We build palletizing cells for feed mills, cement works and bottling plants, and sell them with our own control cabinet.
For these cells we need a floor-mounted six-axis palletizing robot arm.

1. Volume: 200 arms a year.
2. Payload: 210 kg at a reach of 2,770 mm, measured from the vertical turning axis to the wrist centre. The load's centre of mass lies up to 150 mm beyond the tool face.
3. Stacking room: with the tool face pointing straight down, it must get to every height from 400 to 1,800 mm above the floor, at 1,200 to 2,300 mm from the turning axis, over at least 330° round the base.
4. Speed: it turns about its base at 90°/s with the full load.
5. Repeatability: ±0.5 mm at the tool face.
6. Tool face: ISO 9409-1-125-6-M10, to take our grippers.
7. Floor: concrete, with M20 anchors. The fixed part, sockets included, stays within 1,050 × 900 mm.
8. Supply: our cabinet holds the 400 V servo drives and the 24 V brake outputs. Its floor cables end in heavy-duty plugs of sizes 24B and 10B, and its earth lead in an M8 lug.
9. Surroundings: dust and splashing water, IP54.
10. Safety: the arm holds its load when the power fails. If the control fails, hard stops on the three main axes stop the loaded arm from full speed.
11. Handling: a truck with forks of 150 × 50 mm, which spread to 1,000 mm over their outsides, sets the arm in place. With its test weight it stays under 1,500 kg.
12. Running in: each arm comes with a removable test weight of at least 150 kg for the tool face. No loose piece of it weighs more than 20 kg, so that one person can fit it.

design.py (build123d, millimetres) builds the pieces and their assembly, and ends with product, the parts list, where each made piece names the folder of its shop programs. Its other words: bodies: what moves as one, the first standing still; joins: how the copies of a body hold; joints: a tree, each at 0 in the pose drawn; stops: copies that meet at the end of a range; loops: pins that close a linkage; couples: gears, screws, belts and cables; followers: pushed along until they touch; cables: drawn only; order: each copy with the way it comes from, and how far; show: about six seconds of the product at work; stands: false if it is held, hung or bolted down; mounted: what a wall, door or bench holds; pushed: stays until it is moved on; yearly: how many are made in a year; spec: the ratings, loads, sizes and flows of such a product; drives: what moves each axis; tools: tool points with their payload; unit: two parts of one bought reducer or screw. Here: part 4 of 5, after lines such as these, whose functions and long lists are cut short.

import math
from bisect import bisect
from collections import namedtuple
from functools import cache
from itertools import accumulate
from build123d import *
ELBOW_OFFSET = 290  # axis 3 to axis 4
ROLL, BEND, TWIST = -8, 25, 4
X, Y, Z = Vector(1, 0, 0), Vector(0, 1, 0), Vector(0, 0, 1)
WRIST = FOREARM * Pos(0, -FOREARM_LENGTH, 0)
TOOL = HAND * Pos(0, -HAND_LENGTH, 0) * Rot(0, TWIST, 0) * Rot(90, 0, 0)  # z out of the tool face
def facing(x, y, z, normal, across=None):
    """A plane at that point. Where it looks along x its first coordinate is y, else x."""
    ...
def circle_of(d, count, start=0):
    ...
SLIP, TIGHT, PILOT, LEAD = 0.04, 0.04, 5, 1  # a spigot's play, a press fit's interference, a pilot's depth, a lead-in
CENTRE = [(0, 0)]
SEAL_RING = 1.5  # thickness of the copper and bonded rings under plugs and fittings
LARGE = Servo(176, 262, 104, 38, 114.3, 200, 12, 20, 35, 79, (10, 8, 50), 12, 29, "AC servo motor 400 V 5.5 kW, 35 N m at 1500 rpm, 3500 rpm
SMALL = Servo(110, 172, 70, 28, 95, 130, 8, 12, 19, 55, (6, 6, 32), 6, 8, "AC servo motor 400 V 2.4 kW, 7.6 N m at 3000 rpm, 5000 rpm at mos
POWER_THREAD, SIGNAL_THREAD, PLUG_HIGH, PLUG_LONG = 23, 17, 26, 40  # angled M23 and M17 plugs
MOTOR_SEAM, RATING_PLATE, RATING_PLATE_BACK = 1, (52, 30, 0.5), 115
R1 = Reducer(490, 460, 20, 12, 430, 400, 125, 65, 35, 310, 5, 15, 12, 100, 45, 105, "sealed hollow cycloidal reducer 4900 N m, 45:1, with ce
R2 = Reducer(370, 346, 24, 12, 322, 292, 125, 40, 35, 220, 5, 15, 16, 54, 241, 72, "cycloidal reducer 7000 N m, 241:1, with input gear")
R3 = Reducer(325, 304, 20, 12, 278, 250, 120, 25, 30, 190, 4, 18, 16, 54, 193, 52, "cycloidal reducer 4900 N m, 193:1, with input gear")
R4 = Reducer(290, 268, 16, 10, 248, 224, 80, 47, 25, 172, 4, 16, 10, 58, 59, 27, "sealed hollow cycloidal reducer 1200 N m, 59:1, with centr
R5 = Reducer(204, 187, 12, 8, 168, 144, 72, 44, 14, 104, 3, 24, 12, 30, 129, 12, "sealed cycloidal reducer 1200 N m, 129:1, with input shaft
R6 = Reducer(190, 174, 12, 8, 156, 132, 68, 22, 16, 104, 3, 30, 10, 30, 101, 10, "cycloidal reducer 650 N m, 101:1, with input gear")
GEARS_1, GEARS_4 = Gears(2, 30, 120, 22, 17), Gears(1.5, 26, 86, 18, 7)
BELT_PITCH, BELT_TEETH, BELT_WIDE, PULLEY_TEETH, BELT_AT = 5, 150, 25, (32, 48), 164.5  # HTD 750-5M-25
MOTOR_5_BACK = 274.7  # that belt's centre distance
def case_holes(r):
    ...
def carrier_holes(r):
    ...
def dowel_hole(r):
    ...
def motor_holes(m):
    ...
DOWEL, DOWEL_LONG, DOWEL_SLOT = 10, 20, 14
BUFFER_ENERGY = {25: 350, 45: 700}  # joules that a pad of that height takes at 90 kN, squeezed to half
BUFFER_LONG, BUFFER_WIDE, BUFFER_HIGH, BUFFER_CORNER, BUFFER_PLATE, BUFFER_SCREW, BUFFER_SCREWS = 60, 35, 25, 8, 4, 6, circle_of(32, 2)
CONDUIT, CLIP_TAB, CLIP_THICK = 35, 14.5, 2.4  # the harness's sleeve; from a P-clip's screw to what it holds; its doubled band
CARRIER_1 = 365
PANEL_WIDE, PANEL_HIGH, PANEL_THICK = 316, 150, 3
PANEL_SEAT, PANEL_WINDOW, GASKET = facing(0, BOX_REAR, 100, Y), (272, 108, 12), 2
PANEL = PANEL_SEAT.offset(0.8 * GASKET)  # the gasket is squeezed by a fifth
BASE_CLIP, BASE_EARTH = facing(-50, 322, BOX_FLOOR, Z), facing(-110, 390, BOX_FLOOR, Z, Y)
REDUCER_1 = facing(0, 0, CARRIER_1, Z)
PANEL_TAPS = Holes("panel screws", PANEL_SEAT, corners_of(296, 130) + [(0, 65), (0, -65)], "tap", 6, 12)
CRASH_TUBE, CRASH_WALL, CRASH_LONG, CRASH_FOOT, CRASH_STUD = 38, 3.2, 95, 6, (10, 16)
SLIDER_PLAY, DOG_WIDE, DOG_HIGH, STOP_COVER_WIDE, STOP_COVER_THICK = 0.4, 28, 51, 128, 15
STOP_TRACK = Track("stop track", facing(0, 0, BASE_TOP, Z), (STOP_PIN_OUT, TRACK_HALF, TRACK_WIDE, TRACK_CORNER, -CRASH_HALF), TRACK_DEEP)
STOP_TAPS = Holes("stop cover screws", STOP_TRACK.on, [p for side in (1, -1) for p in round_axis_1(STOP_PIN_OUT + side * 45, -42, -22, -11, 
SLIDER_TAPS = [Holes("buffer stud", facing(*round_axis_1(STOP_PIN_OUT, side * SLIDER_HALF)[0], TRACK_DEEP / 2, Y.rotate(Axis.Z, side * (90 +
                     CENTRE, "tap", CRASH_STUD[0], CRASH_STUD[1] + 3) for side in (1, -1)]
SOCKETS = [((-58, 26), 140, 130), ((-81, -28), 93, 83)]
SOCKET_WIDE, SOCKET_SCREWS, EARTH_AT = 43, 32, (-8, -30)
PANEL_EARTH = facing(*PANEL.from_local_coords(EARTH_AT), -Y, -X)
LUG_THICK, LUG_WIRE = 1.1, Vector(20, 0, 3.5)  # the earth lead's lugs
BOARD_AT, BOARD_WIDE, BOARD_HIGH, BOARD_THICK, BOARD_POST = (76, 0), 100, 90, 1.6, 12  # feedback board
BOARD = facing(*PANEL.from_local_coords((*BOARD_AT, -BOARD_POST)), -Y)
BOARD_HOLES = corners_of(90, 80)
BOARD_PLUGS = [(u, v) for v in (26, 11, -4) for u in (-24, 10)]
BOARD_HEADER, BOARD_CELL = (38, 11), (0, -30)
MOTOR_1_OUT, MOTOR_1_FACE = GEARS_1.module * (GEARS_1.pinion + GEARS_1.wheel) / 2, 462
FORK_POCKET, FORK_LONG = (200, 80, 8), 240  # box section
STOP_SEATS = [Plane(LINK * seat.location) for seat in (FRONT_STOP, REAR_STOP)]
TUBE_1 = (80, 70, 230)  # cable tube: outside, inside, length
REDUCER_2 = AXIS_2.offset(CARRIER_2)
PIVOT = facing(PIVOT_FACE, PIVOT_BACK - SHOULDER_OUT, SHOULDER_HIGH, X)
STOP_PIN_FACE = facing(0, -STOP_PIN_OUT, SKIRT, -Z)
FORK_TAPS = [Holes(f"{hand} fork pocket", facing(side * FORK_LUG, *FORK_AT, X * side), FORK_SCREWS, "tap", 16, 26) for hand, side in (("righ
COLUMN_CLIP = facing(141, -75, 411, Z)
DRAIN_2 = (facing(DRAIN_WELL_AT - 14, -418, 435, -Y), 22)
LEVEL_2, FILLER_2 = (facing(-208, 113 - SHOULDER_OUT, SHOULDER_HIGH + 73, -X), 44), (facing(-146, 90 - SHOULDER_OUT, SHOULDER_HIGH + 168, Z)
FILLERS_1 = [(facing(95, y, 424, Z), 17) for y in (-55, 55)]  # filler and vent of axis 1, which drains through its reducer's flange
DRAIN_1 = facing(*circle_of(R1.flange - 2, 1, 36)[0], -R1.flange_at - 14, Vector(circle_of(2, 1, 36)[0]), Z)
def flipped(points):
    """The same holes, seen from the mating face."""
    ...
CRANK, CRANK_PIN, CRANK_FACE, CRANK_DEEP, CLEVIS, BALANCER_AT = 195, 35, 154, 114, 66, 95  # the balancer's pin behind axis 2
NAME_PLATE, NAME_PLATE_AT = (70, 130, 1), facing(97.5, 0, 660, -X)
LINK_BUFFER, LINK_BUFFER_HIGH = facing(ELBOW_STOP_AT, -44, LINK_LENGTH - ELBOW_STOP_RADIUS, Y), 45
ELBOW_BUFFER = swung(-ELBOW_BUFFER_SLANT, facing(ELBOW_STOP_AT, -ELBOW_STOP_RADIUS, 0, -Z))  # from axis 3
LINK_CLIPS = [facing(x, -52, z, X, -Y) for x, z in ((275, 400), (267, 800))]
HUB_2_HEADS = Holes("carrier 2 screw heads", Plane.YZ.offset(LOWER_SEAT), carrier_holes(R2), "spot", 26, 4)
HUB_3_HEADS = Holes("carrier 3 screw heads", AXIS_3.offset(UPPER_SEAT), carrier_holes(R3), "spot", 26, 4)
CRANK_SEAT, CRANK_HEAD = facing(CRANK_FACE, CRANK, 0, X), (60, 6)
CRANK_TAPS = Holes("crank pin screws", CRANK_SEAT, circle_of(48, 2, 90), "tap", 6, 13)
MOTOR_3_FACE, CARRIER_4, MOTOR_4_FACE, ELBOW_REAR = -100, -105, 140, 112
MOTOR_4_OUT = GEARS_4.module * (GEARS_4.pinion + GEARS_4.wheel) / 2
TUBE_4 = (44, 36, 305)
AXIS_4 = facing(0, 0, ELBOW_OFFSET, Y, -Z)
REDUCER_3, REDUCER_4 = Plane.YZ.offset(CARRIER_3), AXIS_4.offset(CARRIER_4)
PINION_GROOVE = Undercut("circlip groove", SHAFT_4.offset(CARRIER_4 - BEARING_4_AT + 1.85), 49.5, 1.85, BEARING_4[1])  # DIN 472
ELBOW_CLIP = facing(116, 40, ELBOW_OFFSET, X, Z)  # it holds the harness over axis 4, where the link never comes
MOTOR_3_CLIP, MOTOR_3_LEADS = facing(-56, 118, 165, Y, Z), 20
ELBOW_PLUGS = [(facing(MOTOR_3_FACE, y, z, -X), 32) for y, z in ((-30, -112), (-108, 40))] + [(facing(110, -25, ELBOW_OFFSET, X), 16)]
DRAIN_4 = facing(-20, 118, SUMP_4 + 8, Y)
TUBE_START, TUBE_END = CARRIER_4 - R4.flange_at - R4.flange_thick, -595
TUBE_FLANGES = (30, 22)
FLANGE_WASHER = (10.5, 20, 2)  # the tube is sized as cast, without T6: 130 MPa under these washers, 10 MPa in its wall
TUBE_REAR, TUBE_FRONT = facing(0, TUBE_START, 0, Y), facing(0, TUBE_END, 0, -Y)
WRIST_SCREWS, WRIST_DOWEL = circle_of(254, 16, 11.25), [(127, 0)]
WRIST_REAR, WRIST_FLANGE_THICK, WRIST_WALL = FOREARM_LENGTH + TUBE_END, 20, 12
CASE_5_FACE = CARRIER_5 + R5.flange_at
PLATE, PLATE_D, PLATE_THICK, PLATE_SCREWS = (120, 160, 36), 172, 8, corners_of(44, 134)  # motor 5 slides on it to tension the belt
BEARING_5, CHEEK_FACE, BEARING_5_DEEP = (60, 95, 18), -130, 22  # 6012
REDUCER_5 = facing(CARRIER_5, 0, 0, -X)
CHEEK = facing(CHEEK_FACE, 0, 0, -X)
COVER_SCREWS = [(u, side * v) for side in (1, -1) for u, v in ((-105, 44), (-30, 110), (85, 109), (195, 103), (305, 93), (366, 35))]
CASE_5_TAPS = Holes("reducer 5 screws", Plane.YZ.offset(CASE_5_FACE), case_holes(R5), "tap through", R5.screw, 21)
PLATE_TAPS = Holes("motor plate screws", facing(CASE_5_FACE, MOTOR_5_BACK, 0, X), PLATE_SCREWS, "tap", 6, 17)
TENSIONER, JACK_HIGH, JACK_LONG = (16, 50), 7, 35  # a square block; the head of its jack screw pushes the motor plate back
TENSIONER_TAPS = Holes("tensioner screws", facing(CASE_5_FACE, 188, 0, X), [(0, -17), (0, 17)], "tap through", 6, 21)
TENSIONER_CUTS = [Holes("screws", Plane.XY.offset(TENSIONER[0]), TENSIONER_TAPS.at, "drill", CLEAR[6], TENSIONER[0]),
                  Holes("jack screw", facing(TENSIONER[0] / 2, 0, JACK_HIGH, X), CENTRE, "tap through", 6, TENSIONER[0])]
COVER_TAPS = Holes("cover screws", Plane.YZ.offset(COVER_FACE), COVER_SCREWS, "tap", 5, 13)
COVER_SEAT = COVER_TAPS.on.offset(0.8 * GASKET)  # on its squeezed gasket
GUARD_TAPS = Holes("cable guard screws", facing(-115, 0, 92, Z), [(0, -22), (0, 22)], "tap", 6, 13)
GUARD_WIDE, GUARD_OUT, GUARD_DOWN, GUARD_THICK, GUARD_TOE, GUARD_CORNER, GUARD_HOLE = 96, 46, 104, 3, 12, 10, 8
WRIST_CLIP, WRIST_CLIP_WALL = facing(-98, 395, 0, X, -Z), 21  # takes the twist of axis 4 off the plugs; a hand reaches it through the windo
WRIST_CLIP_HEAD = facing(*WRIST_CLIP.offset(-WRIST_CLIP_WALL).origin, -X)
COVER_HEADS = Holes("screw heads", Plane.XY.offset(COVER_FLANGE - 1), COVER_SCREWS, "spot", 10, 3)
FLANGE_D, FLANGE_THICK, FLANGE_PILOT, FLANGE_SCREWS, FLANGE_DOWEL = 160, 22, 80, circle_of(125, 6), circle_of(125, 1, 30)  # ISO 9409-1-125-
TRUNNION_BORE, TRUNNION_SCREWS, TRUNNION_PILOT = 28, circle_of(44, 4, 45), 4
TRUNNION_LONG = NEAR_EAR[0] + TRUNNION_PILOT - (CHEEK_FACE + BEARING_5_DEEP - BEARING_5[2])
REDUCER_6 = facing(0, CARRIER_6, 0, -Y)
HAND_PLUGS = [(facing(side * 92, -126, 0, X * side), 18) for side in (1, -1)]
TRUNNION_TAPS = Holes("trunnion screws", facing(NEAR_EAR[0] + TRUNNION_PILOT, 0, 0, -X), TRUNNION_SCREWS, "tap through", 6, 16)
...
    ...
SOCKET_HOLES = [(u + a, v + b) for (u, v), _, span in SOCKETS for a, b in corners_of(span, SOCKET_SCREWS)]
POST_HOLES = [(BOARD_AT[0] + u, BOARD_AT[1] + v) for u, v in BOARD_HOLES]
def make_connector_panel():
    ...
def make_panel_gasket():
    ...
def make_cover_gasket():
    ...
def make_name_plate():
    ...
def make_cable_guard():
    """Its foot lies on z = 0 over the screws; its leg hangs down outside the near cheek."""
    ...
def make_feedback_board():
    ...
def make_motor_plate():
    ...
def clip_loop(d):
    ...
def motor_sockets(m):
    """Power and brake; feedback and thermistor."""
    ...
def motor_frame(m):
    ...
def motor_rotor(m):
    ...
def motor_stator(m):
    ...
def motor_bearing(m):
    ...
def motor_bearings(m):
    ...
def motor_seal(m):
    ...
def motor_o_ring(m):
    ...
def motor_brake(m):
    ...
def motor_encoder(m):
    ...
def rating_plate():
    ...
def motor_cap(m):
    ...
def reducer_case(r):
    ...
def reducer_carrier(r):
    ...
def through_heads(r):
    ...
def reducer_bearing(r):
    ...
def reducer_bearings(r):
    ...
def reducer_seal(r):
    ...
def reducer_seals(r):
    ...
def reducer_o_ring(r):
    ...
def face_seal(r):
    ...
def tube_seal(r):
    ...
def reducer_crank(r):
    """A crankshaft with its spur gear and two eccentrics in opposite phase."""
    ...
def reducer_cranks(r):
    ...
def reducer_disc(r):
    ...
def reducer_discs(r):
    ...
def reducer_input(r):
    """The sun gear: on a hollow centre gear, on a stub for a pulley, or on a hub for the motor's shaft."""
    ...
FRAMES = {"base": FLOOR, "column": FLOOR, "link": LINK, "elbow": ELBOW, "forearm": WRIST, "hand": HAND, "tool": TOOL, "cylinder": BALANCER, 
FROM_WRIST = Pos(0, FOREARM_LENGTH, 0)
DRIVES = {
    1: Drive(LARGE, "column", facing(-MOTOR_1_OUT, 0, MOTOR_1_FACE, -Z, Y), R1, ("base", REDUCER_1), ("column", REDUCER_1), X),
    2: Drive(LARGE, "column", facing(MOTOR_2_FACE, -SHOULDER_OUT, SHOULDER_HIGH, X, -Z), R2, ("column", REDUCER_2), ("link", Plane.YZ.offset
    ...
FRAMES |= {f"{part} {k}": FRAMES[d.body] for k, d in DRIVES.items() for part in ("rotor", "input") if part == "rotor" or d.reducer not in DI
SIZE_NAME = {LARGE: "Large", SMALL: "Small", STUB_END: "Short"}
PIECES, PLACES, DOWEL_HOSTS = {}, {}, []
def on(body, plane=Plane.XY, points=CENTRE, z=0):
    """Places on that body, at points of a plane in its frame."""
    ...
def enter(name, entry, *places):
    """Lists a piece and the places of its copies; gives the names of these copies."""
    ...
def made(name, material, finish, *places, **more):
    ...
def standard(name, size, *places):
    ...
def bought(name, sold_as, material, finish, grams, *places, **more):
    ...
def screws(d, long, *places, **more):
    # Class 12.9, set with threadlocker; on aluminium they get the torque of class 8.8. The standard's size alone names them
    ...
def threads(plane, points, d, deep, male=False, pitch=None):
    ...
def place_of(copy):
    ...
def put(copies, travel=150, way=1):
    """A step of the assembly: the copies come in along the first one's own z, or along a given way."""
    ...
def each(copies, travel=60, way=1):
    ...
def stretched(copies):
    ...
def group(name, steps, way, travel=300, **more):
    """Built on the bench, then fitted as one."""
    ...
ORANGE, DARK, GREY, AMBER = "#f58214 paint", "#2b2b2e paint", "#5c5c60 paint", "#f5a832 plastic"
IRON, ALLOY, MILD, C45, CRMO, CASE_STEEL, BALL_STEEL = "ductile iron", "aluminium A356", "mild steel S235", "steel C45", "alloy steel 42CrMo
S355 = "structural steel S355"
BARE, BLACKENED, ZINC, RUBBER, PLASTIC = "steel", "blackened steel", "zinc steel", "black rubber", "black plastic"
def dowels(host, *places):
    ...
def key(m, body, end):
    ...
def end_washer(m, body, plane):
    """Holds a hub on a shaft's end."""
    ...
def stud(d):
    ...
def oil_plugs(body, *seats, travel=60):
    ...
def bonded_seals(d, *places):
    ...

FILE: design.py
def fittings(name, sold_as, material, finish, grams, d, port, points=CENTRE):
    """Screwed into the manifold, on bonded seals."""
    return [put(bonded_seals(d, on("cylinder", port, points)), 30), put(bought(name, sold_as, material, finish, grams, on("cylinder", port, points, SEAL_RING), threads=stud(d)), 30)]


def lugs(*places):
    return bought("Earth lug", "crimp cable lug DIN 46234 for 10 mm2 and M8, tinned", "copper", ZINC, 3, *places)


def buffers(name, body, *seats, high=BUFFER_HIGH, plate="Buffer plate"):
    sold_as = f"stop buffer {BUFFER_LONG} x {BUFFER_WIDE} x {high}, polyurethane 60 Shore D bonded to a steel plate, {BUFFER_ENERGY[high]} J, 90 kN"
    for seat in seats:
        yield put([*bought(plate, sold_as, MILD, ZINC, 62, on(body, seat)), *bought(name, sold_as, "TPU", RUBBER if name == "Buffer" else AMBER, 2.3 * (high - BUFFER_PLATE), on(body, seat))], 30)
        yield put(screws(BUFFER_SCREW, 14, on(body, seat, BUFFER_SCREWS, BUFFER_PLATE)), 40)


def clip(d, *places):
    name = {CONDUIT: "Harness clip", TUBE_1[1]: "Base clip", MOTOR_3_LEADS: "Lead clip"}[d]
    return bought(name, f"P-clip DIN 3016 {d}x20, steel, rubber lined", MILD, BLACKENED, d, *places)


def clips(body, *seats, d=CONDUIT):
    return [*each(clip(d, *(on(body, seat) for seat in seats)), 40), *each(screws(8, 14, *(on(body, seat, z=CLIP_THICK) for seat in seats)), 30)]


def grommets(axis, point):
    """The insert round the cables of axis 1, 4 or 5, at that point of their way."""
    bore, count = {1: (TUBE_1[1], 12), 4: (TUBE_4[1], 4), 5: (TRUNNION_BORE, 2)}[axis]
    way = TRUNK + BRANCHES[6]
    body, plane, _ = list(stations(way))[way.index(point)]
    return bought(f"Axis {axis} grommet", f"slit multi-hole cable grommet for a {bore} bore, {count} holes", "rubber NBR", RUBBER, bore ** 2 / 60, [(body, plane.location)])


def servo(k):
    """Motor k as it is sold, and its key."""
    m, body, flange = DRIVES[k][:3]
    fixed = on(body, flange)
    sockets = [thread for seat, d in zip(motor_sockets(m), (POWER_THREAD, SIGNAL_THREAD)) for thread in threads(seat.offset(12), CENTRE, d, 10, True, 1)]

    def part(name, material, finish, share, *places, **more):
        return bought(f"{SIZE_NAME[m]} motor {name}", m.name, material, finish, 10 * m.kg * share, *places, **more)

    unit = [*part("frame", "aluminium 6063-T6", "black paint", 24, fixed, threads=sockets),
            *part("stator", "electrical steel M270-35A", "copper", 34, fixed),
            *part("rotor", C45, BARE, 24, on(f"rotor {k}", flange), threads=threads(Plane.XY.offset(m.stub), CENTRE, m.end_screw, 2.5 * m.end_screw)),
            *part("bearing", BALL_STEEL, BARE, 0.9, *(on(body, flange.location * at) for at in motor_bearings(m))),
            *part("shaft seal", "rubber FKM", RUBBER, 0.13, fixed),
            *part("flange seal", "rubber NBR", RUBBER, 0.02, fixed),
            *part("brake", MILD, BLACKENED, 14, fixed),
            *part("encoder", "PBT-GF30", PLASTIC, 0.9, fixed),
            *part("encoder cap", "aluminium A380", "aluminium", 0.9, fixed)]
    if m is LARGE:
        unit += part("rating plate", "aluminium 5052-H32", "aluminium", 0.007, on(body, flange.location * facing(-m.frame / 2, 0, -RATING_PLATE_BACK, -X, Z).location))
    return [put(unit), put(key(m, f"rotor {k}", flange.offset(m.stub)), 20)]


def motor_screws(k):
    m, body, flange = DRIVES[k][:3]
    return put(screws(m.screw, 35 if m is LARGE else 25 if k == 4 else 20, on(body, flange.location * Rot(180, 0, 0), motor_holes(m), m.flange)), m.length + m.cap + 40)


def plug_seats(k):
    """The planes of motor k's two plugs, in its body's frame."""
    d = DRIVES[k]
    return [Plane(d.flange.from_local_coords(seat.origin), x_dir=d.outlet, z_dir=d.flange.x_dir) for seat in motor_sockets(d.motor)]


def plugs(k):
    kinds = (("Power plug", POWER_THREAD, "6 poles 30 A", 120), ("Feedback plug", SIGNAL_THREAD, "12 poles", 60))
    return [put(bought(name, f"angled keyed plug M{d}, {poles}, IP67", "zinc", BLACKENED, grams, on(DRIVES[k].body, seat), threads=threads(Plane.XY.offset(13), CENTRE, d, 11, pitch=1)), 14)
            for seat, (name, d, poles, grams) in zip(plug_seats(k), kinds)]


def fit_motor(k, *with_it):
    return [*group(f"motor {k}", [*servo(k), *with_it], -Plane(FRAMES[DRIVES[k].body] * DRIVES[k].flange.location).z_dir, 120), motor_screws(k), *plugs(k)]


def reducer(k):
    """The copies of reducer k as it is sold."""
    d = DRIVES[k]
    r, case, carrier = d.reducer, on(*d.case), on(*d.carrier)
    fixed = d.case[1] if d.case[0] == d.body else d.carrier[1]

    inner = r.carrier ** 2 * r.length / r.kg / 1e5  # the larger sizes have more of their weight in cranks and discs

    def part(name, material, finish, share, *places, **more):
        return bought(f"Reducer {k} {name}", r.name, material, finish, 10 * r.kg * share, *places, **more)

    def several(body, plane, places):
        return [place for at in places for place in on(body, plane.location * at)]

    drain = threads(DRAIN_1, CENTRE * (r is R1), 18, 14)
    ports = [thread for seat in PLUGS_5 for thread in threads(seat, CENTRE * (r is R5), 18, PLUGS_5_WALL)]
    unit = [*part("case", IRON, ORANGE if k != 5 else BLACKENED, 29, case, threads=threads(Plane.XY.offset(-r.flange_at), case_holes(r) * (r is R4), r.screw, r.flange_thick) + drain),
            *part("carrier", IRON, BLACKENED, 44, carrier, threads=threads(Plane.XY, carrier_holes(r) * (r not in BOLTED_THROUGH), r.bolt, 2 * r.bolt) + ports),
            *part("main bearing", BALL_STEEL, BARE, 2, several(*d.case, reducer_bearings(r))),
            *part("lip seal", "rubber FKM", RUBBER, 0.12, several(*d.case, reducer_seals(r))),
            *part("crankshaft", CASE_STEEL, BARE, 0.46 * inner, several(*d.carrier, reducer_cranks(r))),
            *part("cycloid disc", BALL_STEEL, BARE, 4.5 * inner, several(*d.carrier, reducer_discs(r))),
            *part("input gear", CASE_STEEL, BARE, 3.5, on(f"rotor {k}", d.flange, z=DIRECT[r][1]) if r in DIRECT else on(f"input {k}", fixed),
                  threads=threads(STUB_5.offset(SMALL.stub), CENTRE * (r is R5), SMALL.end_screw, 2.5 * SMALL.end_screw))]
    unit += part("case seal", "rubber NBR", RUBBER, 0.02, case) if r is not R5 else []
    unit += part("face seal", "rubber NBR", RUBBER, 0.01, carrier) if r in FACE_SEALED else []
    unit += part("input seal", "rubber FKM", RUBBER, 0.03, carrier) if r is R5 else []
    return unit + (part("tube seal", "rubber NBR", RUBBER, 0.01, carrier) if r in HOLLOW else [])

def case_screws(k, long):
    r, (body, plane) = DRIVES[k].reducer, DRIVES[k].case
    return put(screws(r.screw, long, on(body, plane, case_holes(r), -r.flange_at), finish=ORANGE), 80)


def fit_reducer(k, way, travel=150):
    """Its dowel is pressed in on the bench, with the carrier's back on the anvil."""
    unit = put(reducer(k))
    pin = put(dowels(f"Reducer {k} carrier", on(*DRIVES[k].carrier, dowel_hole(DRIVES[k].reducer), -DOWEL_LONG / 2)), 30)
    return group(f"reducer {k}", [unit, pin], way, travel)


def through_screws(k, long):
    r, (body, plane) = DRIVES[k].reducer, DRIVES[k].carrier
    return put(screws(r.bolt, long, on(body, plane.location * through_heads(r).on.location, carrier_holes(r))), long + 5)


# ================================================================ harness
# Motor and feedback cables are robot torsion cable for 360 degrees a metre either way. Between their grips they twist 285 on axis 1, 325 on axis 4 and 150 on axis 5.
# A way is a list of: body, point and heading in its frame, and how far from that point the cables lie
WIDE, CLOSE = 24, 10  # twelve cables in the tube of axis 1; eight or four in the conduit and in the tube of axis 4


def through_clip(body, seat, way, *steps, d=CONDUIT, spread=CLOSE):
    return [(body, tuple(seat.from_local_coords(clip_loop(d)) + way * step), way, spread) for step in steps]


# A loop lies in the connector box, so that the panel comes 300 off with all its leads plugged: for wiring it, and for changing the backup cell
SERVICE_LOOP = [("base", at, way, WIDE) for at, way in (((-10, 330, 138), -Y), ((-10, 205, 142), -Y), ((56, 139, 140), X), ((122, 205, 130), Y), ((122, 345, 62), Y), ((61, 407, 60), -X), ((0, 345, 61), -Y))]
IN_BASE_CLIP, = through_clip("base", BASE_CLIP, -Y, 0, d=TUBE_1[1], spread=WIDE)
UP_AXIS_1 = [*SERVICE_LOOP, IN_BASE_CLIP, ("base", (0, 160, 62), -Y, WIDE), ("base", (0, 0, 205), Z, WIDE), ("column", (0, 0, MOTOR_1_FACE - 6), Z, WIDE)]
TO_CONDUIT = [("column", (72, 45, 522), (0.9, 0.4, 0), 13), ("column", (168, 40, 468), (0.25, -0.75, -0.6), 11)]
IN_CONDUIT = [
    *through_clip("column", COLUMN_CLIP, -Y, -20, 20), ("column", (232, -280, 490), (0.4, -0.85, 0.35), CLOSE),  # hangs free under the shoulder
    *through_clip("link", LINK_CLIPS[0], Z, -15, 15), ("link", (308, -84, 600), Z, CLOSE), *through_clip("link", LINK_CLIPS[1], Z, -15, 15),
    ("link", (285, -125, 1030), (0.1, -0.3, 1), CLOSE), ("elbow", (205, -130, 262), (-0.55, 0.55, 0.62), CLOSE),  # loops over the elbow
    *through_clip("elbow", ELBOW_CLIP, Y, -20, 30),
]
UP_THE_ARM = TO_CONDUIT + IN_CONDUIT
# Behind the elbow the leads stay high and turn in at once, out of the link's plane
ALONG_AXIS_4 = [("elbow", (132, 112, 320), (-0.2, 1, -0.1), CLOSE), ("elbow", (60, 174, 299), (-1, 0, -0.25), CLOSE), ("elbow", (0, 124, ELBOW_OFFSET), -Y, CLOSE),
                ("elbow", (0, ELBOW_REAR - 6, ELBOW_OFFSET), -Y, CLOSE), ("forearm", (0, 1100, 0), -Y, CLOSE), ("forearm", (-8, 740, -4), (-0.1, -1, -0.04), CLOSE), *through_clip("forearm", WRIST_CLIP, -Y, 0)]
TRUNK = UP_AXIS_1 + UP_THE_ARM + ALONG_AXIS_4
IN_TRUNNION = ("hand", (-120, 0, 0), X, 5)
BRANCHES = {
    1: [("column", (-30, 70, 570), (-0.5, 0.8, 0.5), 6)],
    2: [("column", (-45, 88, 528), (-0.6, 0.8, 0), 6), ("column", (-230, 150, 490), -X, 6), ("column", (-410, -100, 455), (-0.4, -1, 0), 6)],
    3: [("elbow", (82, 142, 276), (-1, 0.3, -0.5), 6), ("elbow", (5, 146, 222), (-1, -0.1, -0.7), 5), *through_clip("elbow", MOTOR_3_CLIP, -X, -12, 12, d=MOTOR_3_LEADS, spread=4),
        ("elbow", (-170, 134, 110), (-0.6, 0, -0.8), 7)],
    4: [("elbow", (112, 150, 352), (-0.5, 1, 0.4), 5)],
    5: [("forearm", (-52, 300, -72), (0.5, -1, -0.25), 5), ("forearm", (-24, 228, -83), (0.2, -1, 0), 4)],
    6: [("forearm", (-94, 285, -46), (-0.1, -1, -0.1), 5), ("forearm", (-104, 190, -46), (-0.25, -1, 0.1), 5), ("forearm", (-142, 92, -42), (-0.2, -1, -0.3), 5),
        ("forearm", (-146, 36, -98), (0, -0.6, -1), 5), ("forearm", (-146, -52, -148), -Y, 5), ("forearm", (-146, -104, -108), Z, 5), ("forearm", (-153, -24, -27), (0, 0.7, 0.7), 5),  # hangs in a loop under axis 5
        IN_TRUNNION, ("hand", (-95, 0, 0), X, 5), ("hand", (-66, 2, 30), (0, 0.3, 1), 4)],
}
# For each motor: the angles of its power and feedback cables in each stretch of the trunk that they pass, and in their branch
ANGLES = {
    1: [(120, 90), (120, 300)],
    2: [(180, 150), (190, 10)],
    3: [(240, 270), (207, 261), (185, 5)],
    4: [(0, 30), (27, 69), (300, 120)],
    5: [(300, 330), (303, 345), (275, 5), (280, 100)],
    6: [(60, 210), (111, 153), (95, 185), (318, 138)],
}


def stations(way):
    """For each point of a way: its body, a plane square to the bundle that doesn't twist, and the spread."""
    side, before = X, None
    for body, at, heading, spread in way:
        frame = Plane(FRAMES[body])
        heading = (frame.from_local_coords(Vector(heading)) - frame.origin).normalized()
        if before is not None:
            side -= (heading + before) * (side.dot(heading) / (1 + heading.dot(before)))
        elif heading.X:
            side = Z
        before = heading
        yield body, Plane(frame.from_local_coords(Vector(at)), side, heading), spread


def cable(d, way, angles=None, finish=RUBBER):
    through = []
    for (body, plane, spread), angle in zip(stations(way), angles or [0] * len(way)):
        at = plane.from_local_coords(circle_of(2 * spread * bool(angles), 1, angle)[0])
        through.append([body, [round(v, 1) for v in at], [round(v, 3) for v in plane.z_dir]])
    return {"d": d, "finish": finish, "through": through}


def cable_sizes(k):
    return {LARGE: 12, SMALL: 8}[DRIVES[k].motor], 6


def grommet_holes(stretch, spread):
    return [(d, circle_of(2 * spread, 1, angle)[0]) for k, pairs in ANGLES.items() if len(pairs) > stretch + 1 for d, angle in zip(cable_sizes(k), pairs[stretch])]


def motor_cables(k):
    """From the motor socket and from the feedback board to motor k's plugs."""
    (u, v), *_ = SOCKETS[0]
    starts = PANEL.from_local_coords((u + 16 * (k - 3.5), v, PANEL_THICK - 15)), BOARD.from_local_coords((*BOARD_PLUGS[k - 1], BOARD_THICK))
    stretches = [*(UP_AXIS_1, UP_THE_ARM, ALONG_AXIS_4)[:len(ANGLES[k]) - 1], BRANCHES[k]]
    for d, angles, start, plug in zip(cable_sizes(k), zip(*ANGLES[k]), starts, plug_seats(k)):
        way, turns = zip(*((point, angle) for stretch, angle in zip(stretches, angles) for point in stretch))
        yield cable(d, [("base", start, -Y, 0), *way, (DRIVES[k].body, plug.from_local_coords((PLUG_LONG, 0, PLUG_HIGH)), -plug.x_dir, 0)], [0, *turns, 0])


DATA_LEAD = [("base", BOARD.from_local_coords((*BOARD_HEADER, BOARD_THICK)), -Y, 0), ("base", (20, 420, 162), -X, 0), ("base", PANEL.from_local_coords((*SOCKETS[1][0], PANEL_THICK - 15)), Y, 0)]
EARTH_LEAD = [("base", PANEL_EARTH.from_local_coords(LUG_WIRE), -X, 0), ("base", (-62, 455, 120), (-0.5, -1, -0.1), 0), ("base", (-115, 310, 135), -Y, 0), ("base", (-128, 265, 95), -Z, 0),
              ("base", (-138, 310, 60), Y, 0), ("base", (-138, 425, 85), Y, 0), ("base", (-124, 456, 56), (0.4, 0, -1), 0), ("base", BASE_EARTH.from_local_coords(LUG_WIRE), -Y, 0)]
CABLES = [*(lead for k in DRIVES for lead in motor_cables(k)), cable(9, DATA_LEAD, finish="grey plastic"), cable(6, EARTH_LEAD, finish="green plastic"),
          cable(CONDUIT, IN_CONDUIT)]


# ================================================================ assembly, from the floor to the flange
def fit_base():
    inside, outside = facing(*PANEL.origin, -Y), PANEL.offset(PANEL_THICK)
    posts, track = flipped(POST_HOLES), STOP_TRACK.on.offset(-STOP_TRACK.deep)
    panel = [
        put(made("Connector panel", MILD, DARK, on("base", PANEL))),
        put(bought("Motor socket", "heavy-duty socket 24B, keyed, 6 x 3 poles 40 A, 12 brake poles and earth, snap-in crimp contacts, IP65", "aluminium A380", "grey paint", 420, on("base", outside, [SOCKETS[0][0]]))),
        put(bought("Data socket", "heavy-duty socket 10B, keyed, 42 poles, IP65", "aluminium A380", "grey paint", 240, on("base", outside, [SOCKETS[1][0]]))),
        put(screws(4, 14, on("base", outside, SOCKET_HOLES, 4))),
        put(standard("Lock nut M4", "ISO10511 M4", on("base", inside, flipped(SOCKET_HOLES)))),
        put(lugs(on("base", PANEL_EARTH))),
        put(screws(8, 25, on("base", PANEL_EARTH, z=LUG_THICK))),  # earth stud
        *each(standard("Nut M8", "ISO4032 M8", on("base", outside, [EARTH_AT]), on("base", outside, [EARTH_AT], 6.8))),
        put(bought("Standoff", "hexagon standoff M3x12, brass, tapped through", "brass C360", "brass", 2, on("base", inside, posts), threads=threads(Plane.XY.offset(BOARD_POST), CENTRE, 3, BOARD_POST))),
        put(screws(3, 8, on("base", outside, POST_HOLES))),
        put(made("Feedback board", "FR4", "green plastic", on("base", BOARD))),
        put(screws(3, 6, on("base", BOARD, BOARD_HOLES, BOARD_THICK))),
    ]
    slider = [
        put(made("Stop slider", CRMO, BLACKENED, on("slider", track))),
        *each(bought("Stop buffer", f"single-use crash buffer {CRASH_TUBE} x {CRASH_LONG}, folding steel tube, 90 kN over 60 mm, stud M{CRASH_STUD[0]}", MILD, ZINC, 305,
                     *(on("slider", track.location * taps.on.location) for taps in SLIDER_TAPS), threads=threads(Plane.XY, CENTRE, *CRASH_STUD, True)), 30),
    ]
    return [
        {"put": made("Base", "cast iron", ORANGE, on("base"))},
        {"group": "cable anchor", "steps": [put(clip(TUBE_1[1], on("base", BASE_CLIP))), put(grommets(1, IN_BASE_CLIP), 40)]},
        *({"put": copy, "path": [[0, 0, 40], [0, 250, 0]]} for copy in (  # through the panel's window
            ["@cable anchor"], screws(8, 14, on("base", BASE_CLIP, z=CLIP_THICK)), lugs(on("base", BASE_EARTH)), screws(8, 14, on("base", BASE_EARTH, z=LUG_THICK)))),
        put(made("Panel gasket", "rubber NBR", RUBBER, on("base", PANEL_SEAT)), 30),
        *group("connector panel", panel, Y, 80),
        put(screws(6, 14, on("base", outside, PANEL_TAPS.at))),
        *fit_reducer(1, Z),
        case_screws(1, 55),
        *oil_plugs("base", REDUCER_1.location * DRAIN_1.location),
        *group("drag stop", slider, Z, 80),
        put(made("Stop cover", S355, ORANGE, on("base", STOP_TAPS.on)), 60),
        put(screws(STOP_TAPS.d, 35, on("base", STOP_TAPS.on, STOP_TAPS.at, STOP_COVER_THICK)), 60),
    ]


def fit_column():
    pinion = facing(-MOTOR_1_OUT, 0, CARRIER_1 + GEARS_1.above, Z, Y)
    pinned = [
        put(made("Column", IRON, ORANGE, on("column"))),
        put(made("Stop pin", CRMO, BLACKENED, on("column", STOP_PIN_FACE)), 80),
        put(made("Pivot pin", CRMO, BARE, on("column", PIVOT)), 200, -1),
    ]
    return [
        *group("column", pinned, Z, 150),
        through_screws(1, 130),  # from below, with the base on its stand
        put(made("Axis 1 cable tube", MILD, BLACKENED, on("column", z=MOTOR_1_FACE)), 260),
        put(grommets(1, UP_AXIS_1[-1]), 60),
        *fit_motor(1, put(made("Axis 1 pinion", CASE_STEEL, BARE, on("rotor 1", pinion)), 100, -1), *end_washer(LARGE, "rotor 1", facing(*pinion.origin, -Z))),
        *each(made("Fork pocket", S355, DARK, *(on("column", taps.on) for taps in FORK_TAPS))),
        *(put(screws(16, 30, on("column", taps.on, taps.at, FORK_POCKET[2])), 240) for taps in FORK_TAPS),
        *oil_plugs("column", *(seat for seat, _ in (DRAIN_2, LEVEL_2, FILLER_2, *FILLERS_1))),
        *buffers("Shoulder buffer", "column", *STOP_SEATS),
        *clips("column", COLUMN_CLIP),
        *fit_reducer(2, X),
        case_screws(2, 55),
        *fit_motor(2),
        put(screws(LARGE.end_screw, 120, on("rotor 2", REDUCER_2, z=-SUN_TOP[R2]))),
    ]


def fit_link():
    return [
        put(made("Link arm", IRON, ORANGE, on("link")), 100, X),
        put(screws(R2.bolt, 65, on("link", HUB_2_HEADS.on, HUB_2_HEADS.at)), 300),
        *oil_plugs("link", HUB_2_HEADS.on, HUB_3_HEADS.on, travel=300),
        put(made("Name plate", "aluminium 5052-H32", "aluminium", on("link", NAME_PLATE_AT)), 20),
        *buffers("Amber buffer", "link", LINK_BUFFER, high=LINK_BUFFER_HIGH, plate="Amber buffer plate"),
        *clips("link", *LINK_CLIPS),
    ]


def fit_balancer():
    manifold, eye = Plane.XY.offset(MANIFOLD_AT), facing(0, 0, EYE_AT, X)

    def bush(name, size, *places):
        bore, d, long = size
        return bought(name, f"wrapped bush {bore}x{d}x{long}, steel-backed PTFE", MILD, "bronze", 0.0058 * (d * d - bore * bore) * long, *places)

    def thrust_washer(z):
        return bought("Thrust washer", "thrust washer 55 x 80 x 2, self-lubricating bronze", "phosphor bronze", "bronze", 46, on("column", PIVOT, z=z))

    def cup(name, size, place):
        return bought(name, "hydraulic {} {} x {} x {}, polyurethane u-cup, 400 bar".format(name.lower(), *size), "TPU", RUBBER, size[1] / 10, place)

    def eye_ring(name, grams, place):
        return bought(name, "sealed spherical roller bearing 35 x 72 x 28, greased for life, C 88 kN, C0 85 kN", BALL_STEEL, BARE, grams, place)

    def seals(name, size, body, at, grooves):
        return stretched(standard(name, f"ORING {size[0]}x{size[1]}", *(on(body, z=at + groove.at + groove.wide / 2) for groove in grooves)))

    rod = [
        put(made("Piston rod", CRMO, "chrome", on("rod", z=ROD_AT),
                 threads=[thread for end, long in zip((facing(0, 0, 0, -Z), Plane.XY.offset(ROD_LONG)), ROD_ENDS) for thread in threads(end, CENTRE, ROD_THREAD, long - 4, True)])),
        put(made("Piston", C45, BARE, on("rod", z=PISTON_AT), threads=threads(PISTON_TAP.on, CENTRE, ROD_THREAD, PISTON_TAP.deep)), 50, -1),
        stretched(cup("Piston seal", PISTON_SEAL, on("rod", z=PISTON_AT + PISTON_GROOVES[0].at))),
        {"put": bought("Guide ring", "piston guide strip 6 x 1.5, bronze-filled PTFE, cut from the roll", "PTFE", "brown plastic", 5,
                       *(on("rod", z=PISTON_AT + groove.at + 0.1) for groove in PISTON_GROOVES[1:]), flexible=True), "in_place": "wound"},
    ]
    block = [
        put(made("Manifold", C45, DARK, on("cylinder", manifold))),
        stretched(cup("Rod seal", ROD_SEAL, on("cylinder", facing(0, 0, MANIFOLD_AT + ROD_SEAL_GROOVE.on.origin.Z, -Z)))),
        put(bush("Rod bush", ROD_BUSH, on("cylinder", manifold, z=MANIFOLD_THICK - WIPER[2] - ROD_BUSH[2])), 40),
        put(bought("Wiper", "rod wiper 30x40x5, polyurethane in a steel case", "TPU", RUBBER, 8, on("cylinder", manifold, z=MANIFOLD_THICK - WIPER[2])), 40),
    ]
    rod_eye = [
        put(made("Rod eye", C45, BLACKENED, on("rod", z=EYE_AT), threads=threads(EYE_TAP.on, CENTRE, ROD_THREAD, EYE_TAP.deep))),
        put([*eye_ring("Eye bearing inner ring", 170, on("link", facing(BALANCER_AT, CRANK, 0, X), z=-EYE_BEARING[2] / 2)), *eye_ring("Eye bearing outer ring", 350, on("rod", eye, z=-EYE_BEARING[2] / 2))], 50),
        put(bought("Eye circlip", "bore circlip DIN 472 72 x 2.5, groove 75 x 2.65", "spring steel", BLACKENED, 20, on("rod", eye, z=EYE_BEARING[2] / 2 + 0.05)), 20),
    ]
    unit = [
        put(made("Rear head", C45, DARK, on("cylinder"), threads=threads(HEAD_FACE, TIE_RODS, 12, REAR_HEAD_CUTS[1].deep))),
        *(put(bush("Pivot bush", PIVOT_BUSH, on("cylinder", facing(0, 0, 0, way), z=HEAD / 2 - LEAD - PIVOT_BUSH[2])), 60) for way in (X, -X)),
        *group("balancer tube", [put(made("Balancer tube", S355, DARK, on("cylinder", z=CYLINDER_AT))), seals("Tube seal", TUBE_SEAL, "cylinder", CYLINDER_AT, CYLINDER_GROOVES)], -Y),
        *group("piston and rod", rod, -Y),
        *group("manifold", block, -Y),
        put(bought("Tie rod", f"stud bolt M12x{TIE_ROD_LONG}, class 10.9, rolled thread", CRMO, BLACKENED, 260, on("cylinder", HEAD_FACE, TIE_RODS, TIE_ROD_LONG - 22),
                   threads=threads(Plane.XY, CENTRE, 12, TIE_ROD_LONG, True)), 400),
        put(bought("Lock nut M12", "lock nut ISO 7040 M12, class 10", C45, ZINC, 17, on("cylinder", manifold, TIE_RODS, MANIFOLD_THICK), threads=threads(Plane.XY.offset(14.4), CENTRE, 12, 14.4))),
        *group("rod eye", rod_eye, -Y, 60),
        *fittings("Accumulator", "diaphragm accumulator 0.75 l, 330 bar, nitrogen at 115 bar, M18x1.5", CRMO, "black paint", 2500, 18, facing(0, 0, MANIFOLD_AT, -Z), ACCUMULATORS),
        *fittings("Pressure gauge", "pressure gauge 63, 400 bar, back entry M20x1.5", "stainless steel 304", "stainless steel", 210, 20, facing(MANIFOLD_END, 0, MANIFOLD_AT + GALLERY, X)),
        *fittings("Rupture disc", "rupture disc plug 330 bar, M18x1.5", MILD, ZINC, 70, 18, manifold.offset(MANIFOLD_THICK), SERVICE_PORTS[:1]),
        *fittings("Filling coupling", "hydraulic test and filling coupling with check valve and cap, 630 bar, M18x1.5", MILD, ZINC, 110, 18, manifold.offset(MANIFOLD_THICK), SERVICE_PORTS[1:]),
    ]
    return [  # it is fitted empty, and filled through its coupling afterwards
        put(thrust_washer(0), 110),
        *group("balancer", unit, X, 300, turn={"at": list(PIVOT.origin), "axis": list(X), "angle": 14}),
        put(thrust_washer(PIVOT_END - THRUST_WASHER[2]), 20),
        put(made("Pivot end plate", C45, BLACKENED, on("column", PIVOT, z=PIVOT_END)), 20),
        put(screws(PIVOT_TAPS.d, 25, on("column", PIVOT, PIVOT_TAPS.at, PIVOT_END + PIVOT_PLATE[1])), 40),
        put(made("Crank pin", CRMO, BARE, on("link", CRANK_SEAT)), 200),
        put(screws(6, 16, on("link", CRANK_SEAT, CRANK_TAPS.at, CRANK_HEAD[1])), 80),
    ]


def fit_elbow():
    shaft = facing(0, CARRIER_4 + GEARS_4.above, ELBOW_OFFSET + MOTOR_4_OUT, Y)
    coupling = facing(0, shaft.origin.Y + SHAFT_4_LONG + 1 + COUPLING_LONG / 2, shaft.origin.Z, -Y)
    housing = [
        put(made("Elbow housing", IRON, ORANGE, on("elbow"))),
        *fit_reducer(3, X),
        case_screws(3, 50),
        *oil_plugs("elbow", *(seat for seat, _ in ELBOW_PLUGS), DRAIN_4),
        *fit_motor(3),
        put(screws(LARGE.end_screw, 80, on("rotor 3", REDUCER_3, z=-SUN_TOP[R3]))),
        *buffers("Buffer", "elbow", ELBOW_BUFFER),
        *clips("elbow", ELBOW_CLIP),
        *clips("elbow", MOTOR_3_CLIP, d=MOTOR_3_LEADS),
    ]
    drive_shaft = [
        put(made("Axis 4 pinion shaft", CASE_STEEL, BARE, on("rotor 4", shaft))),
        # It goes in on the shaft's neck. Its lugs point to axis 4, where the bore is open to bent pliers until the reducer is fitted
        put(bought("Pinion circlip", "bore circlip DIN 472 47 x 1.75, groove 49.5 x 1.85", "spring steel", BLACKENED, 7, on("elbow", PINION_GROOVE.on, z=-PINION_GROOVE.deep)), 200, -1),
        put([*standard("Pinion bearing inner ring", "BEARING 6204", on("rotor 4", shaft, z=SHAFT_4_SEAT)), *standard("Pinion bearing outer ring", "BEARING 6204", on("elbow", shaft, z=SHAFT_4_SEAT))], 200),
        put(bought("Shaft circlip", "shaft circlip DIN 471 20 x 1.2, groove 19 x 1.3", "spring steel", BLACKENED, 1.3, on("rotor 4", shaft, z=DRIVE_SHAFT_GROOVES[0].at + 0.05))),
        put(key(SMALL, "rotor 4", shaft.offset(SHAFT_4_LONG)), 20),
        put(made("Coupling", C45, BLACKENED, on("rotor 4", coupling)), 60, -1),
        put(standard("Set screw M6x6", "ISO4026 M6x6", on("rotor 4", coupling.location * COUPLING_TAPS.on.location, COUPLING_TAPS.at, -1)), 20),
    ]
    return [
        *group("elbow", housing, -X, 100),
        put(screws(R3.bolt, 55, on("link", HUB_3_HEADS.on, HUB_3_HEADS.at)), 250),
        *group("drive shaft 4", drive_shaft, -Y),
        *fit_reducer(4, -Y, 100),
        through_screws(4, 85),
        put(made("Axis 4 cable tube", MILD, BLACKENED, on("elbow", AXIS_4, z=ELBOW_REAR)), 350),
        put(grommets(4, ALONG_AXIS_4[3]), 60, -1),
        *fit_motor(4),
    ]


def fit_forearm():
    tube, wrist = FROM_WRIST * TUBE_FRONT.location, facing(0, WRIST_REAR - WRIST_FLANGE_THICK, 0, -Y)
    inward = Plane(WRIST).x_dir

    def flange_screws(plane, points, long):
        """With their washers, from beside the tube."""
        washers = enter("Flange washer", {"bought": "ISO7089 M10", "finish": ORANGE}, on("forearm", plane, points))
        for copy in washers + screws(10, long, on("forearm", plane, points, FLANGE_WASHER[2]), finish=ORANGE):
            out = place_of(copy).origin - WRIST.position
            yield {"put": [copy], "path": [[0, -long - 10, 0], [out.X, 0, out.Z]]}

    housing = [
        put(made("Wrist housing", ALLOY, ORANGE, on("forearm"))),
        put(screws(8, 35, on("forearm", WRIST_CLIP_HEAD), finish=ORANGE), 60),
        {"group": "wrist anchor", "steps": [put(clip(CONDUIT, on("forearm", WRIST_CLIP))), put(grommets(4, ALONG_AXIS_4[-1]), 40)]},
        *({"put": copy, "path": [list(inward * 20), [0, -190, 0], list(inward * -120)]} for copy in (  # through the side window
            ["@wrist anchor"], standard("Lock nut M8", "ISO7040 M8", on("forearm", WRIST_CLIP, z=CLIP_THICK)))),
    ]
    return [
        put(made("Forearm tube", ALLOY, ORANGE, on("forearm", FROM_WRIST)), 60, -Y),
        *flange_screws(FROM_WRIST * facing(0, TUBE_START - TUBE_FLANGES[0], 0, -Y).location, case_holes(R4), 50),
        put(dowels("Forearm tube", on("forearm", tube, WRIST_DOWEL, -DOWEL_LONG / 2)), 30),
        *group("wrist housing", housing, -Y, 60),
        *flange_screws(wrist, WRIST_SCREWS, 45),
    ]

def fit_wrist():
    belt, ahead = Plane.YZ.offset(BELT_AT), Plane(TOOL).z_dir
    trunnion = TRUNNION_TAPS.on

    def pulley(name, teeth, body, plane):
        sold_as = f"timing pulley HTD 5M, {teeth} teeth, for a 25 belt, {'flanged' if teeth == min(PULLEY_TEETH) else 'without flanges'}, keyed bore 19"
        return [put(bought(name, sold_as, "aluminium 6061-T6", "aluminium", teeth ** 2 * 0.15, on(body, plane))), *end_washer(SMALL, body, plane.offset(PULLEY_END - BELT_AT))]

    def ring_6012(name, body, grams):
        return bought(name, "ball bearing 6012-2RS, 60 x 95 x 18", BALL_STEEL, BARE, grams, on(body, CHEEK, z=-BEARING_5_DEEP))

    motor = [*servo(5), put(made("Motor plate", MILD, ZINC, on("forearm", PLATE_TAPS.on))), motor_screws(5), *pulley("Motor pulley", PULLEY_TEETH[0], "rotor 5", facing(BELT_AT, MOTOR_5_BACK, 0, X, -Y))]
    hand = [
        put(made("Swing housing", IRON, ORANGE, on("hand"))),
        *fit_reducer(6, ahead),
        case_screws(6, 30),
        *oil_plugs("hand", *(seat for seat, _ in HAND_PLUGS)),
        *fit_motor(6),
        put(screws(SMALL.end_screw, 40, on("rotor 6", REDUCER_6, z=-SUN_TOP[R6]))),
        put(made("Tool flange", C45, BLACKENED, on("tool"))),
        put(screws(R6.bolt, 25, on("tool", FLANGE_HEADS.on, FLANGE_HEADS.at))),
    ]
    support = [
        put(made("Trunnion", C45, BLACKENED, on("hand", trunnion))),
        put([*ring_6012("Support bearing inner ring", "hand", 140), *ring_6012("Support bearing outer ring", "forearm", 280)], 40, -1),
        put(grommets(5, IN_TRUNNION), 40, -1),
    ]
    tensioner = [
        put(made("Belt tensioner", MILD, ZINC, on("forearm", TENSIONER_TAPS.on))),
        put(standard("Nut M6", "ISO4032 M6", on("forearm", TENSIONER_TAPS.on.location * TENSIONER_CUTS[1].on.location)), 20),
        put(standard("Jack screw", f"ISO4017 M6x{JACK_LONG}", on("forearm", facing(CASE_5_FACE + JACK_HIGH, MOTOR_5_BACK - PLATE[0] / 2 - 4, 0, Y))), 50),
    ]
    side = Plane(WRIST).x_dir
    return [
        *group("motor 5", motor, side),
        put(standard("Washer M6", "ISO7089 M6", on("forearm", PLATE_TAPS.on, PLATE_SCREWS, PLATE_THICK))),
        put(screws(6, 25, on("forearm", PLATE_TAPS.on, PLATE_SCREWS, PLATE_THICK + 1.6))),
        *group("belt tensioner", tensioner, side, 60),
        put(screws(6, 30, on("forearm", TENSIONER_TAPS.on, TENSIONER_TAPS.at, TENSIONER[0]))),
        *plugs(5),
        *group("hand", hand, ahead),
        *fit_reducer(5, side, 120),
        put(screws(R5.screw, 30, on("forearm", CASE_5_TAPS.on, CASE_5_TAPS.at, R5.flange_thick))),
        through_screws(5, 75),
        *oil_plugs("hand", *(REDUCER_5.location * seat.location for seat in PLUGS_5)),
        *group("trunnion", support, -side, 60),
        put(screws(6, 50, on("hand", trunnion, TRUNNION_SCREWS, TRUNNION_LONG + TRUNNION_COLLAR[1])), 70),
        put(key(STUB_END, "input 5", Plane(REDUCER_5.location * STUB_5.offset(SMALL.stub).location)), 20),
        *pulley("Reducer pulley", PULLEY_TEETH[1], "input 5", belt),
        # With the motor slid forward, the endless belt is laid between the small pulley's flanges and slid sideways onto the large one; the jack screw tensions it
        {"put": bought("Belt", f"timing belt round-tooth {BELT_PITCH} mm, {BELT_WIDE} wide, endless, {BELT_PITCH * BELT_TEETH} long, {BELT_TEETH} teeth", "rubber", RUBBER, 68, on("forearm", belt), flexible=True), "in_place": "wound"},
        put(made("Cover gasket", "rubber NBR", RUBBER, on("forearm", COVER_TAPS.on)), 30),
        put(made("Belt cover", ALLOY, ORANGE, on("forearm", COVER_SEAT))),
        put(screws(5, 16, on("forearm", COVER_SEAT, COVER_SCREWS, COVER_HEADS.on.origin.Z))),
        put(made("Cable guard", S355, DARK, on("forearm", GUARD_TAPS.on))),
        put(screws(6, 12, on("forearm", GUARD_TAPS.on, GUARD_TAPS.at, GUARD_THICK))),
    ]


def fit_weight():
    stack, steps = WEB / 2 + WEIGHT_DISCS * WEIGHT_DISC, []
    holder = [
        put(made("Weight adapter", C45, BLACKENED, on("tool"))),
        put(made("Weight web", MILD, "black paint", on("tool"))),
        put(screws(12, 30, on("tool", ADAPTER_CUTS[3].on, WEB_SCREWS))),
    ]
    for end in (facing(0, 0, WEIGHT_AT, way) for way in (X, -X)):
        steps += each(made("Weight disc", MILD, GREY, *(on("tool", end, z=WEB / 2 + k * WEIGHT_DISC) for k in range(WEIGHT_DISCS))), BAR_LONG / 2)
        steps += each(made("Weight collar", C45, BLACKENED, on("tool", end, z=stack)), BAR_LONG / 2)
        steps += each(screws(10, 25, *(on("tool", end.offset(stack).location * taps.on.location, z=25 - (COLLAR[0] - BAR) / 2) for taps in COLLAR_TAPS)), 30)
    return [
        put(dowels("Tool flange", on("tool", Plane.XY, FLANGE_DOWEL, -DOWEL_LONG / 2)), 30),
        *group("weight holder", holder, Plane(TOOL).z_dir, 40),
        put(screws(10, 20, on("tool", ADAPTER_CUTS[1].on, FLANGE_SCREWS)), 50),
        put(made("Weight bar", C45, BLACKENED, on("tool", BAR_AXIS)), BAR_LONG),
        *steps,
    ]


# Each lead is crimped and tested on the bench, threaded from its motor toward the base, and its contacts are snapped into the socket there.
# The clips and slit grommets are closed on the harness last. They, its plugs and its lugs are listed with the pieces that carry them
ORDER = [*fit_base(), *fit_column(), *fit_link(), *fit_balancer(), *fit_elbow(), *fit_forearm(), *fit_wrist(), *fit_weight()]


def copies(name, shape):
    return [place * shape for _, place in PLACES[name]]


# ================================================================ motion
# Each axis: the two bodies, its sense along its reducer's z, its range from the pose as drawn, degrees a second, rated N m
# Each rating is the reducer's; its motor gives more through the gearing, at 85%, up to its rated speed. Above that, motors 1-3 draw on their short-time torque.
# Buffers back up axes 1, 2 and 3 both ways, 1.5 to 2 degrees beyond the limits. Each holds its drive's peak torque, and stops the loaded arm:
# axis 1 from full speed, axis 2 from 30 and axis 3 from 55 degrees a second; above that those two rely on the controller's limits and their brakes.
# After a run into one at speed it is replaced.
AXES = {
    1: ("base", "column", 1, [-185, 185], 100, 4900),
    2: ("column", "link", 1, [-50, 85], 85, 7000),
    3: ("link", "elbow", 1, [-125, 80], 95, 4900),
    4: ("elbow", "forearm", 1, [-350 - ROLL, 350 - ROLL], 130, 1200),
    5: ("forearm", "hand", -1, [-120 - BEND, 120 - BEND], 130, 1200),
    6: ("hand", "tool", 1, [-350 + TWIST, 350 + TWIST], 205, 650),
}
STROKE = [CYLINDER_AT - PISTON_AT, CYLINDER_AT + CYLINDER_LONG - PISTON_AT - PISTON_LONG]


def hinge(name, parent, child, copy, way=1, **more):
    """A joint about that copy's own z."""
    return {"name": name, "type": "hinge", "on": parent, "moves": child, "at": list(place_of(copy).origin), "axis": list(place_of(copy).z_dir * way), **more}


def motor_part(k, part):
    return f"{SIZE_NAME[DRIVES[k].motor]} motor {part}-{(k - 1) % 3 + 1}"


if __name__ == "__main__":
    assembly = Compound(children=[
        *copies("Connector panel", make_connector_panel()),  # Connector panel
        *copies("Feedback board", make_feedback_board()),  # Feedback board
        *copies("Base", make_base()),  # Base
        *copies("Panel gasket", make_panel_gasket()),  # Panel gasket
        *copies("Stop slider", make_stop_slider()),  # Stop slider
        *copies("Stop cover", make_stop_cover()),  # Stop cover
        *copies("Stop pin", make_stop_pin()),  # Stop pin
        *copies("Column", make_column()),  # Column
        *copies("Axis 1 cable tube", make_axis_1_cable_tube()),  # Axis 1 cable tube
        *copies("Axis 1 pinion", make_axis_1_pinion()),  # Axis 1 pinion
        *copies("Large end washer", make_large_end_washer()),  # Large end washer
        *copies("Fork pocket", make_fork_pocket()),  # Fork pocket
        *copies("Link arm", make_link_arm()),  # Link arm
        *copies("Name plate", make_name_plate()),  # Name plate
        *copies("Piston rod", make_piston_rod()),  # Piston rod
        *copies("Piston", make_piston()),  # Piston
        *copies("Manifold", make_manifold()),  # Manifold
        *copies("Rear head", make_rear_head()),  # Rear head
        *copies("Balancer tube", make_balancer_tube()),  # Balancer tube
        *copies("Rod eye", make_rod_eye()),  # Rod eye
        *copies("Pivot pin", make_pivot_pin()),  # Pivot pin
        *copies("Pivot end plate", make_pivot_end_plate()),  # Pivot end plate
        *copies("Crank pin", make_crank_pin()),  # Crank pin
        *copies("Elbow housing", make_elbow_housing()),  # Elbow housing
        *copies("Axis 4 pinion shaft", make_axis_4_pinion_shaft()),  # Axis 4 pinion shaft
        *copies("Coupling", make_coupling()),  # Coupling
        *copies("Axis 4 cable tube", make_axis_4_cable_tube()),  # Axis 4 cable tube
        *copies("Wrist housing", make_wrist_housing()),  # Wrist housing
        *copies("Forearm tube", make_forearm_tube()),  # Forearm tube
        *copies("Belt tensioner", make_belt_tensioner()),  # Belt tensioner
        *copies("Motor plate", make_motor_plate()),  # Motor plate
        *copies("Small end washer", make_small_end_washer()),  # Small end washer
        *copies("Swing housing", make_swing_housing()),  # Swing housing
        *copies("Tool flange", make_tool_flange()),  # Tool flange
        *copies("Trunnion", make_trunnion()),  # Trunnion
        *copies("Belt cover", make_belt_cover()),  # Belt cover
        *copies("Cover gasket", make_cover_gasket()),  # Cover gasket
        *copies("Cable guard", make_cable_guard()),  # Cable guard
        *copies("Weight adapter", make_weight_adapter()),  # Weight adapter
        *copies("Weight web", make_weight_web()),  # Weight web
        *copies("Weight disc", make_weight_disc()),  # Weight disc
        *copies("Weight collar", make_weight_collar()),  # Weight collar
        *copies("Weight bar", make_weight_bar()),  # Weight bar
        *copies("Large motor frame", motor_frame(LARGE)),  # Large motor frame
        *copies("Large motor stator", motor_stator(LARGE)),  # Large motor stator
        *copies("Large motor rotor", motor_rotor(LARGE)),  # Large motor rotor
        *copies("Large motor bearing", motor_bearing(LARGE)),  # Large motor bearing
        *copies("Large motor shaft seal", motor_seal(LARGE)),  # Large motor shaft seal
        *copies("Large motor flange seal", motor_o_ring(LARGE)),  # Large motor flange seal
        *copies("Large motor brake", motor_brake(LARGE)),  # Large motor brake
        *copies("Large motor encoder", motor_encoder(LARGE)),  # Large motor encoder
        *copies("Large motor encoder cap", motor_cap(LARGE)),  # Large motor encoder cap
        *copies("Large motor rating plate", rating_plate()),  # Large motor rating plate
        *copies("Small motor frame", motor_frame(SMALL)),  # Small motor frame
        *copies("Small motor stator", motor_stator(SMALL)),  # Small motor stator
        *copies("Small motor rotor", motor_rotor(SMALL)),  # Small motor rotor
        *copies("Small motor bearing", motor_bearing(SMALL)),  # Small motor bearing
        *copies("Small motor shaft seal", motor_seal(SMALL)),  # Small motor shaft seal
        *copies("Small motor flange seal", motor_o_ring(SMALL)),  # Small motor flange seal
        *copies("Small motor brake", motor_brake(SMALL)),  # Small motor brake
        *copies("Small motor encoder", motor_encoder(SMALL)),  # Small motor encoder
        *copies("Small motor encoder cap", motor_cap(SMALL)),  # Small motor encoder cap
        *copies("Reducer 1 case", reducer_case(R1)),  # Reducer 1 case
        *copies("Reducer 1 carrier", reducer_carrier(R1)),  # Reducer 1 carrier
        *copies("Reducer 1 main bearing", reducer_bearing(R1)),  # Reducer 1 main bearing
        *copies("Reducer 1 lip seal", reducer_seal(R1)),  # Reducer 1 lip seal
        *copies("Reducer 1 crankshaft", reducer_crank(R1)),  # Reducer 1 crankshaft
        *copies("Reducer 1 cycloid disc", reducer_disc(R1)),  # Reducer 1 cycloid disc
        *copies("Reducer 1 input gear", reducer_input(R1)),  # Reducer 1 input gear
        *copies("Reducer 1 case seal", reducer_o_ring(R1)),  # Reducer 1 case seal
        *copies("Reducer 1 tube seal", tube_seal(R1)),  # Reducer 1 tube seal
        *copies("Reducer 2 case", reducer_case(R2)),  # Reducer 2 case
        *copies("Reducer 2 carrier", reducer_carrier(R2)),  # Reducer 2 carrier
        *copies("Reducer 2 main bearing", reducer_bearing(R2)),  # Reducer 2 main bearing
        *copies("Reducer 2 lip seal", reducer_seal(R2)),  # Reducer 2 lip seal
        *copies("Reducer 2 crankshaft", reducer_crank(R2)),  # Reducer 2 crankshaft
        *copies("Reducer 2 cycloid disc", reducer_disc(R2)),  # Reducer 2 cycloid disc
        *copies("Reducer 2 input gear", reducer_input(R2)),  # Reducer 2 input gear
        *copies("Reducer 2 case seal", reducer_o_ring(R2)),  # Reducer 2 case seal
        *copies("Reducer 2 face seal", face_seal(R2)),  # Reducer 2 face seal
        *copies("Reducer 3 case", reducer_case(R3)),  # Reducer 3 case
        *copies("Reducer 3 carrier", reducer_carrier(R3)),  # Reducer 3 carrier
        *copies("Reducer 3 main bearing", reducer_bearing(R3)),  # Reducer 3 main bearing
        *copies("Reducer 3 lip seal", reducer_seal(R3)),  # Reducer 3 lip seal
        *copies("Reducer 3 crankshaft", reducer_crank(R3)),  # Reducer 3 crankshaft
        *copies("Reducer 3 cycloid disc", reducer_disc(R3)),  # Reducer 3 cycloid disc
        *copies("Reducer 3 input gear", reducer_input(R3)),  # Reducer 3 input gear
        *copies("Reducer 3 case seal", reducer_o_ring(R3)),  # Reducer 3 case seal
        *copies("Reducer 3 face seal", face_seal(R3)),  # Reducer 3 face seal
        *copies("Reducer 4 case", reducer_case(R4)),  # Reducer 4 case
        *copies("Reducer 4 carrier", reducer_carrier(R4)),  # Reducer 4 carrier
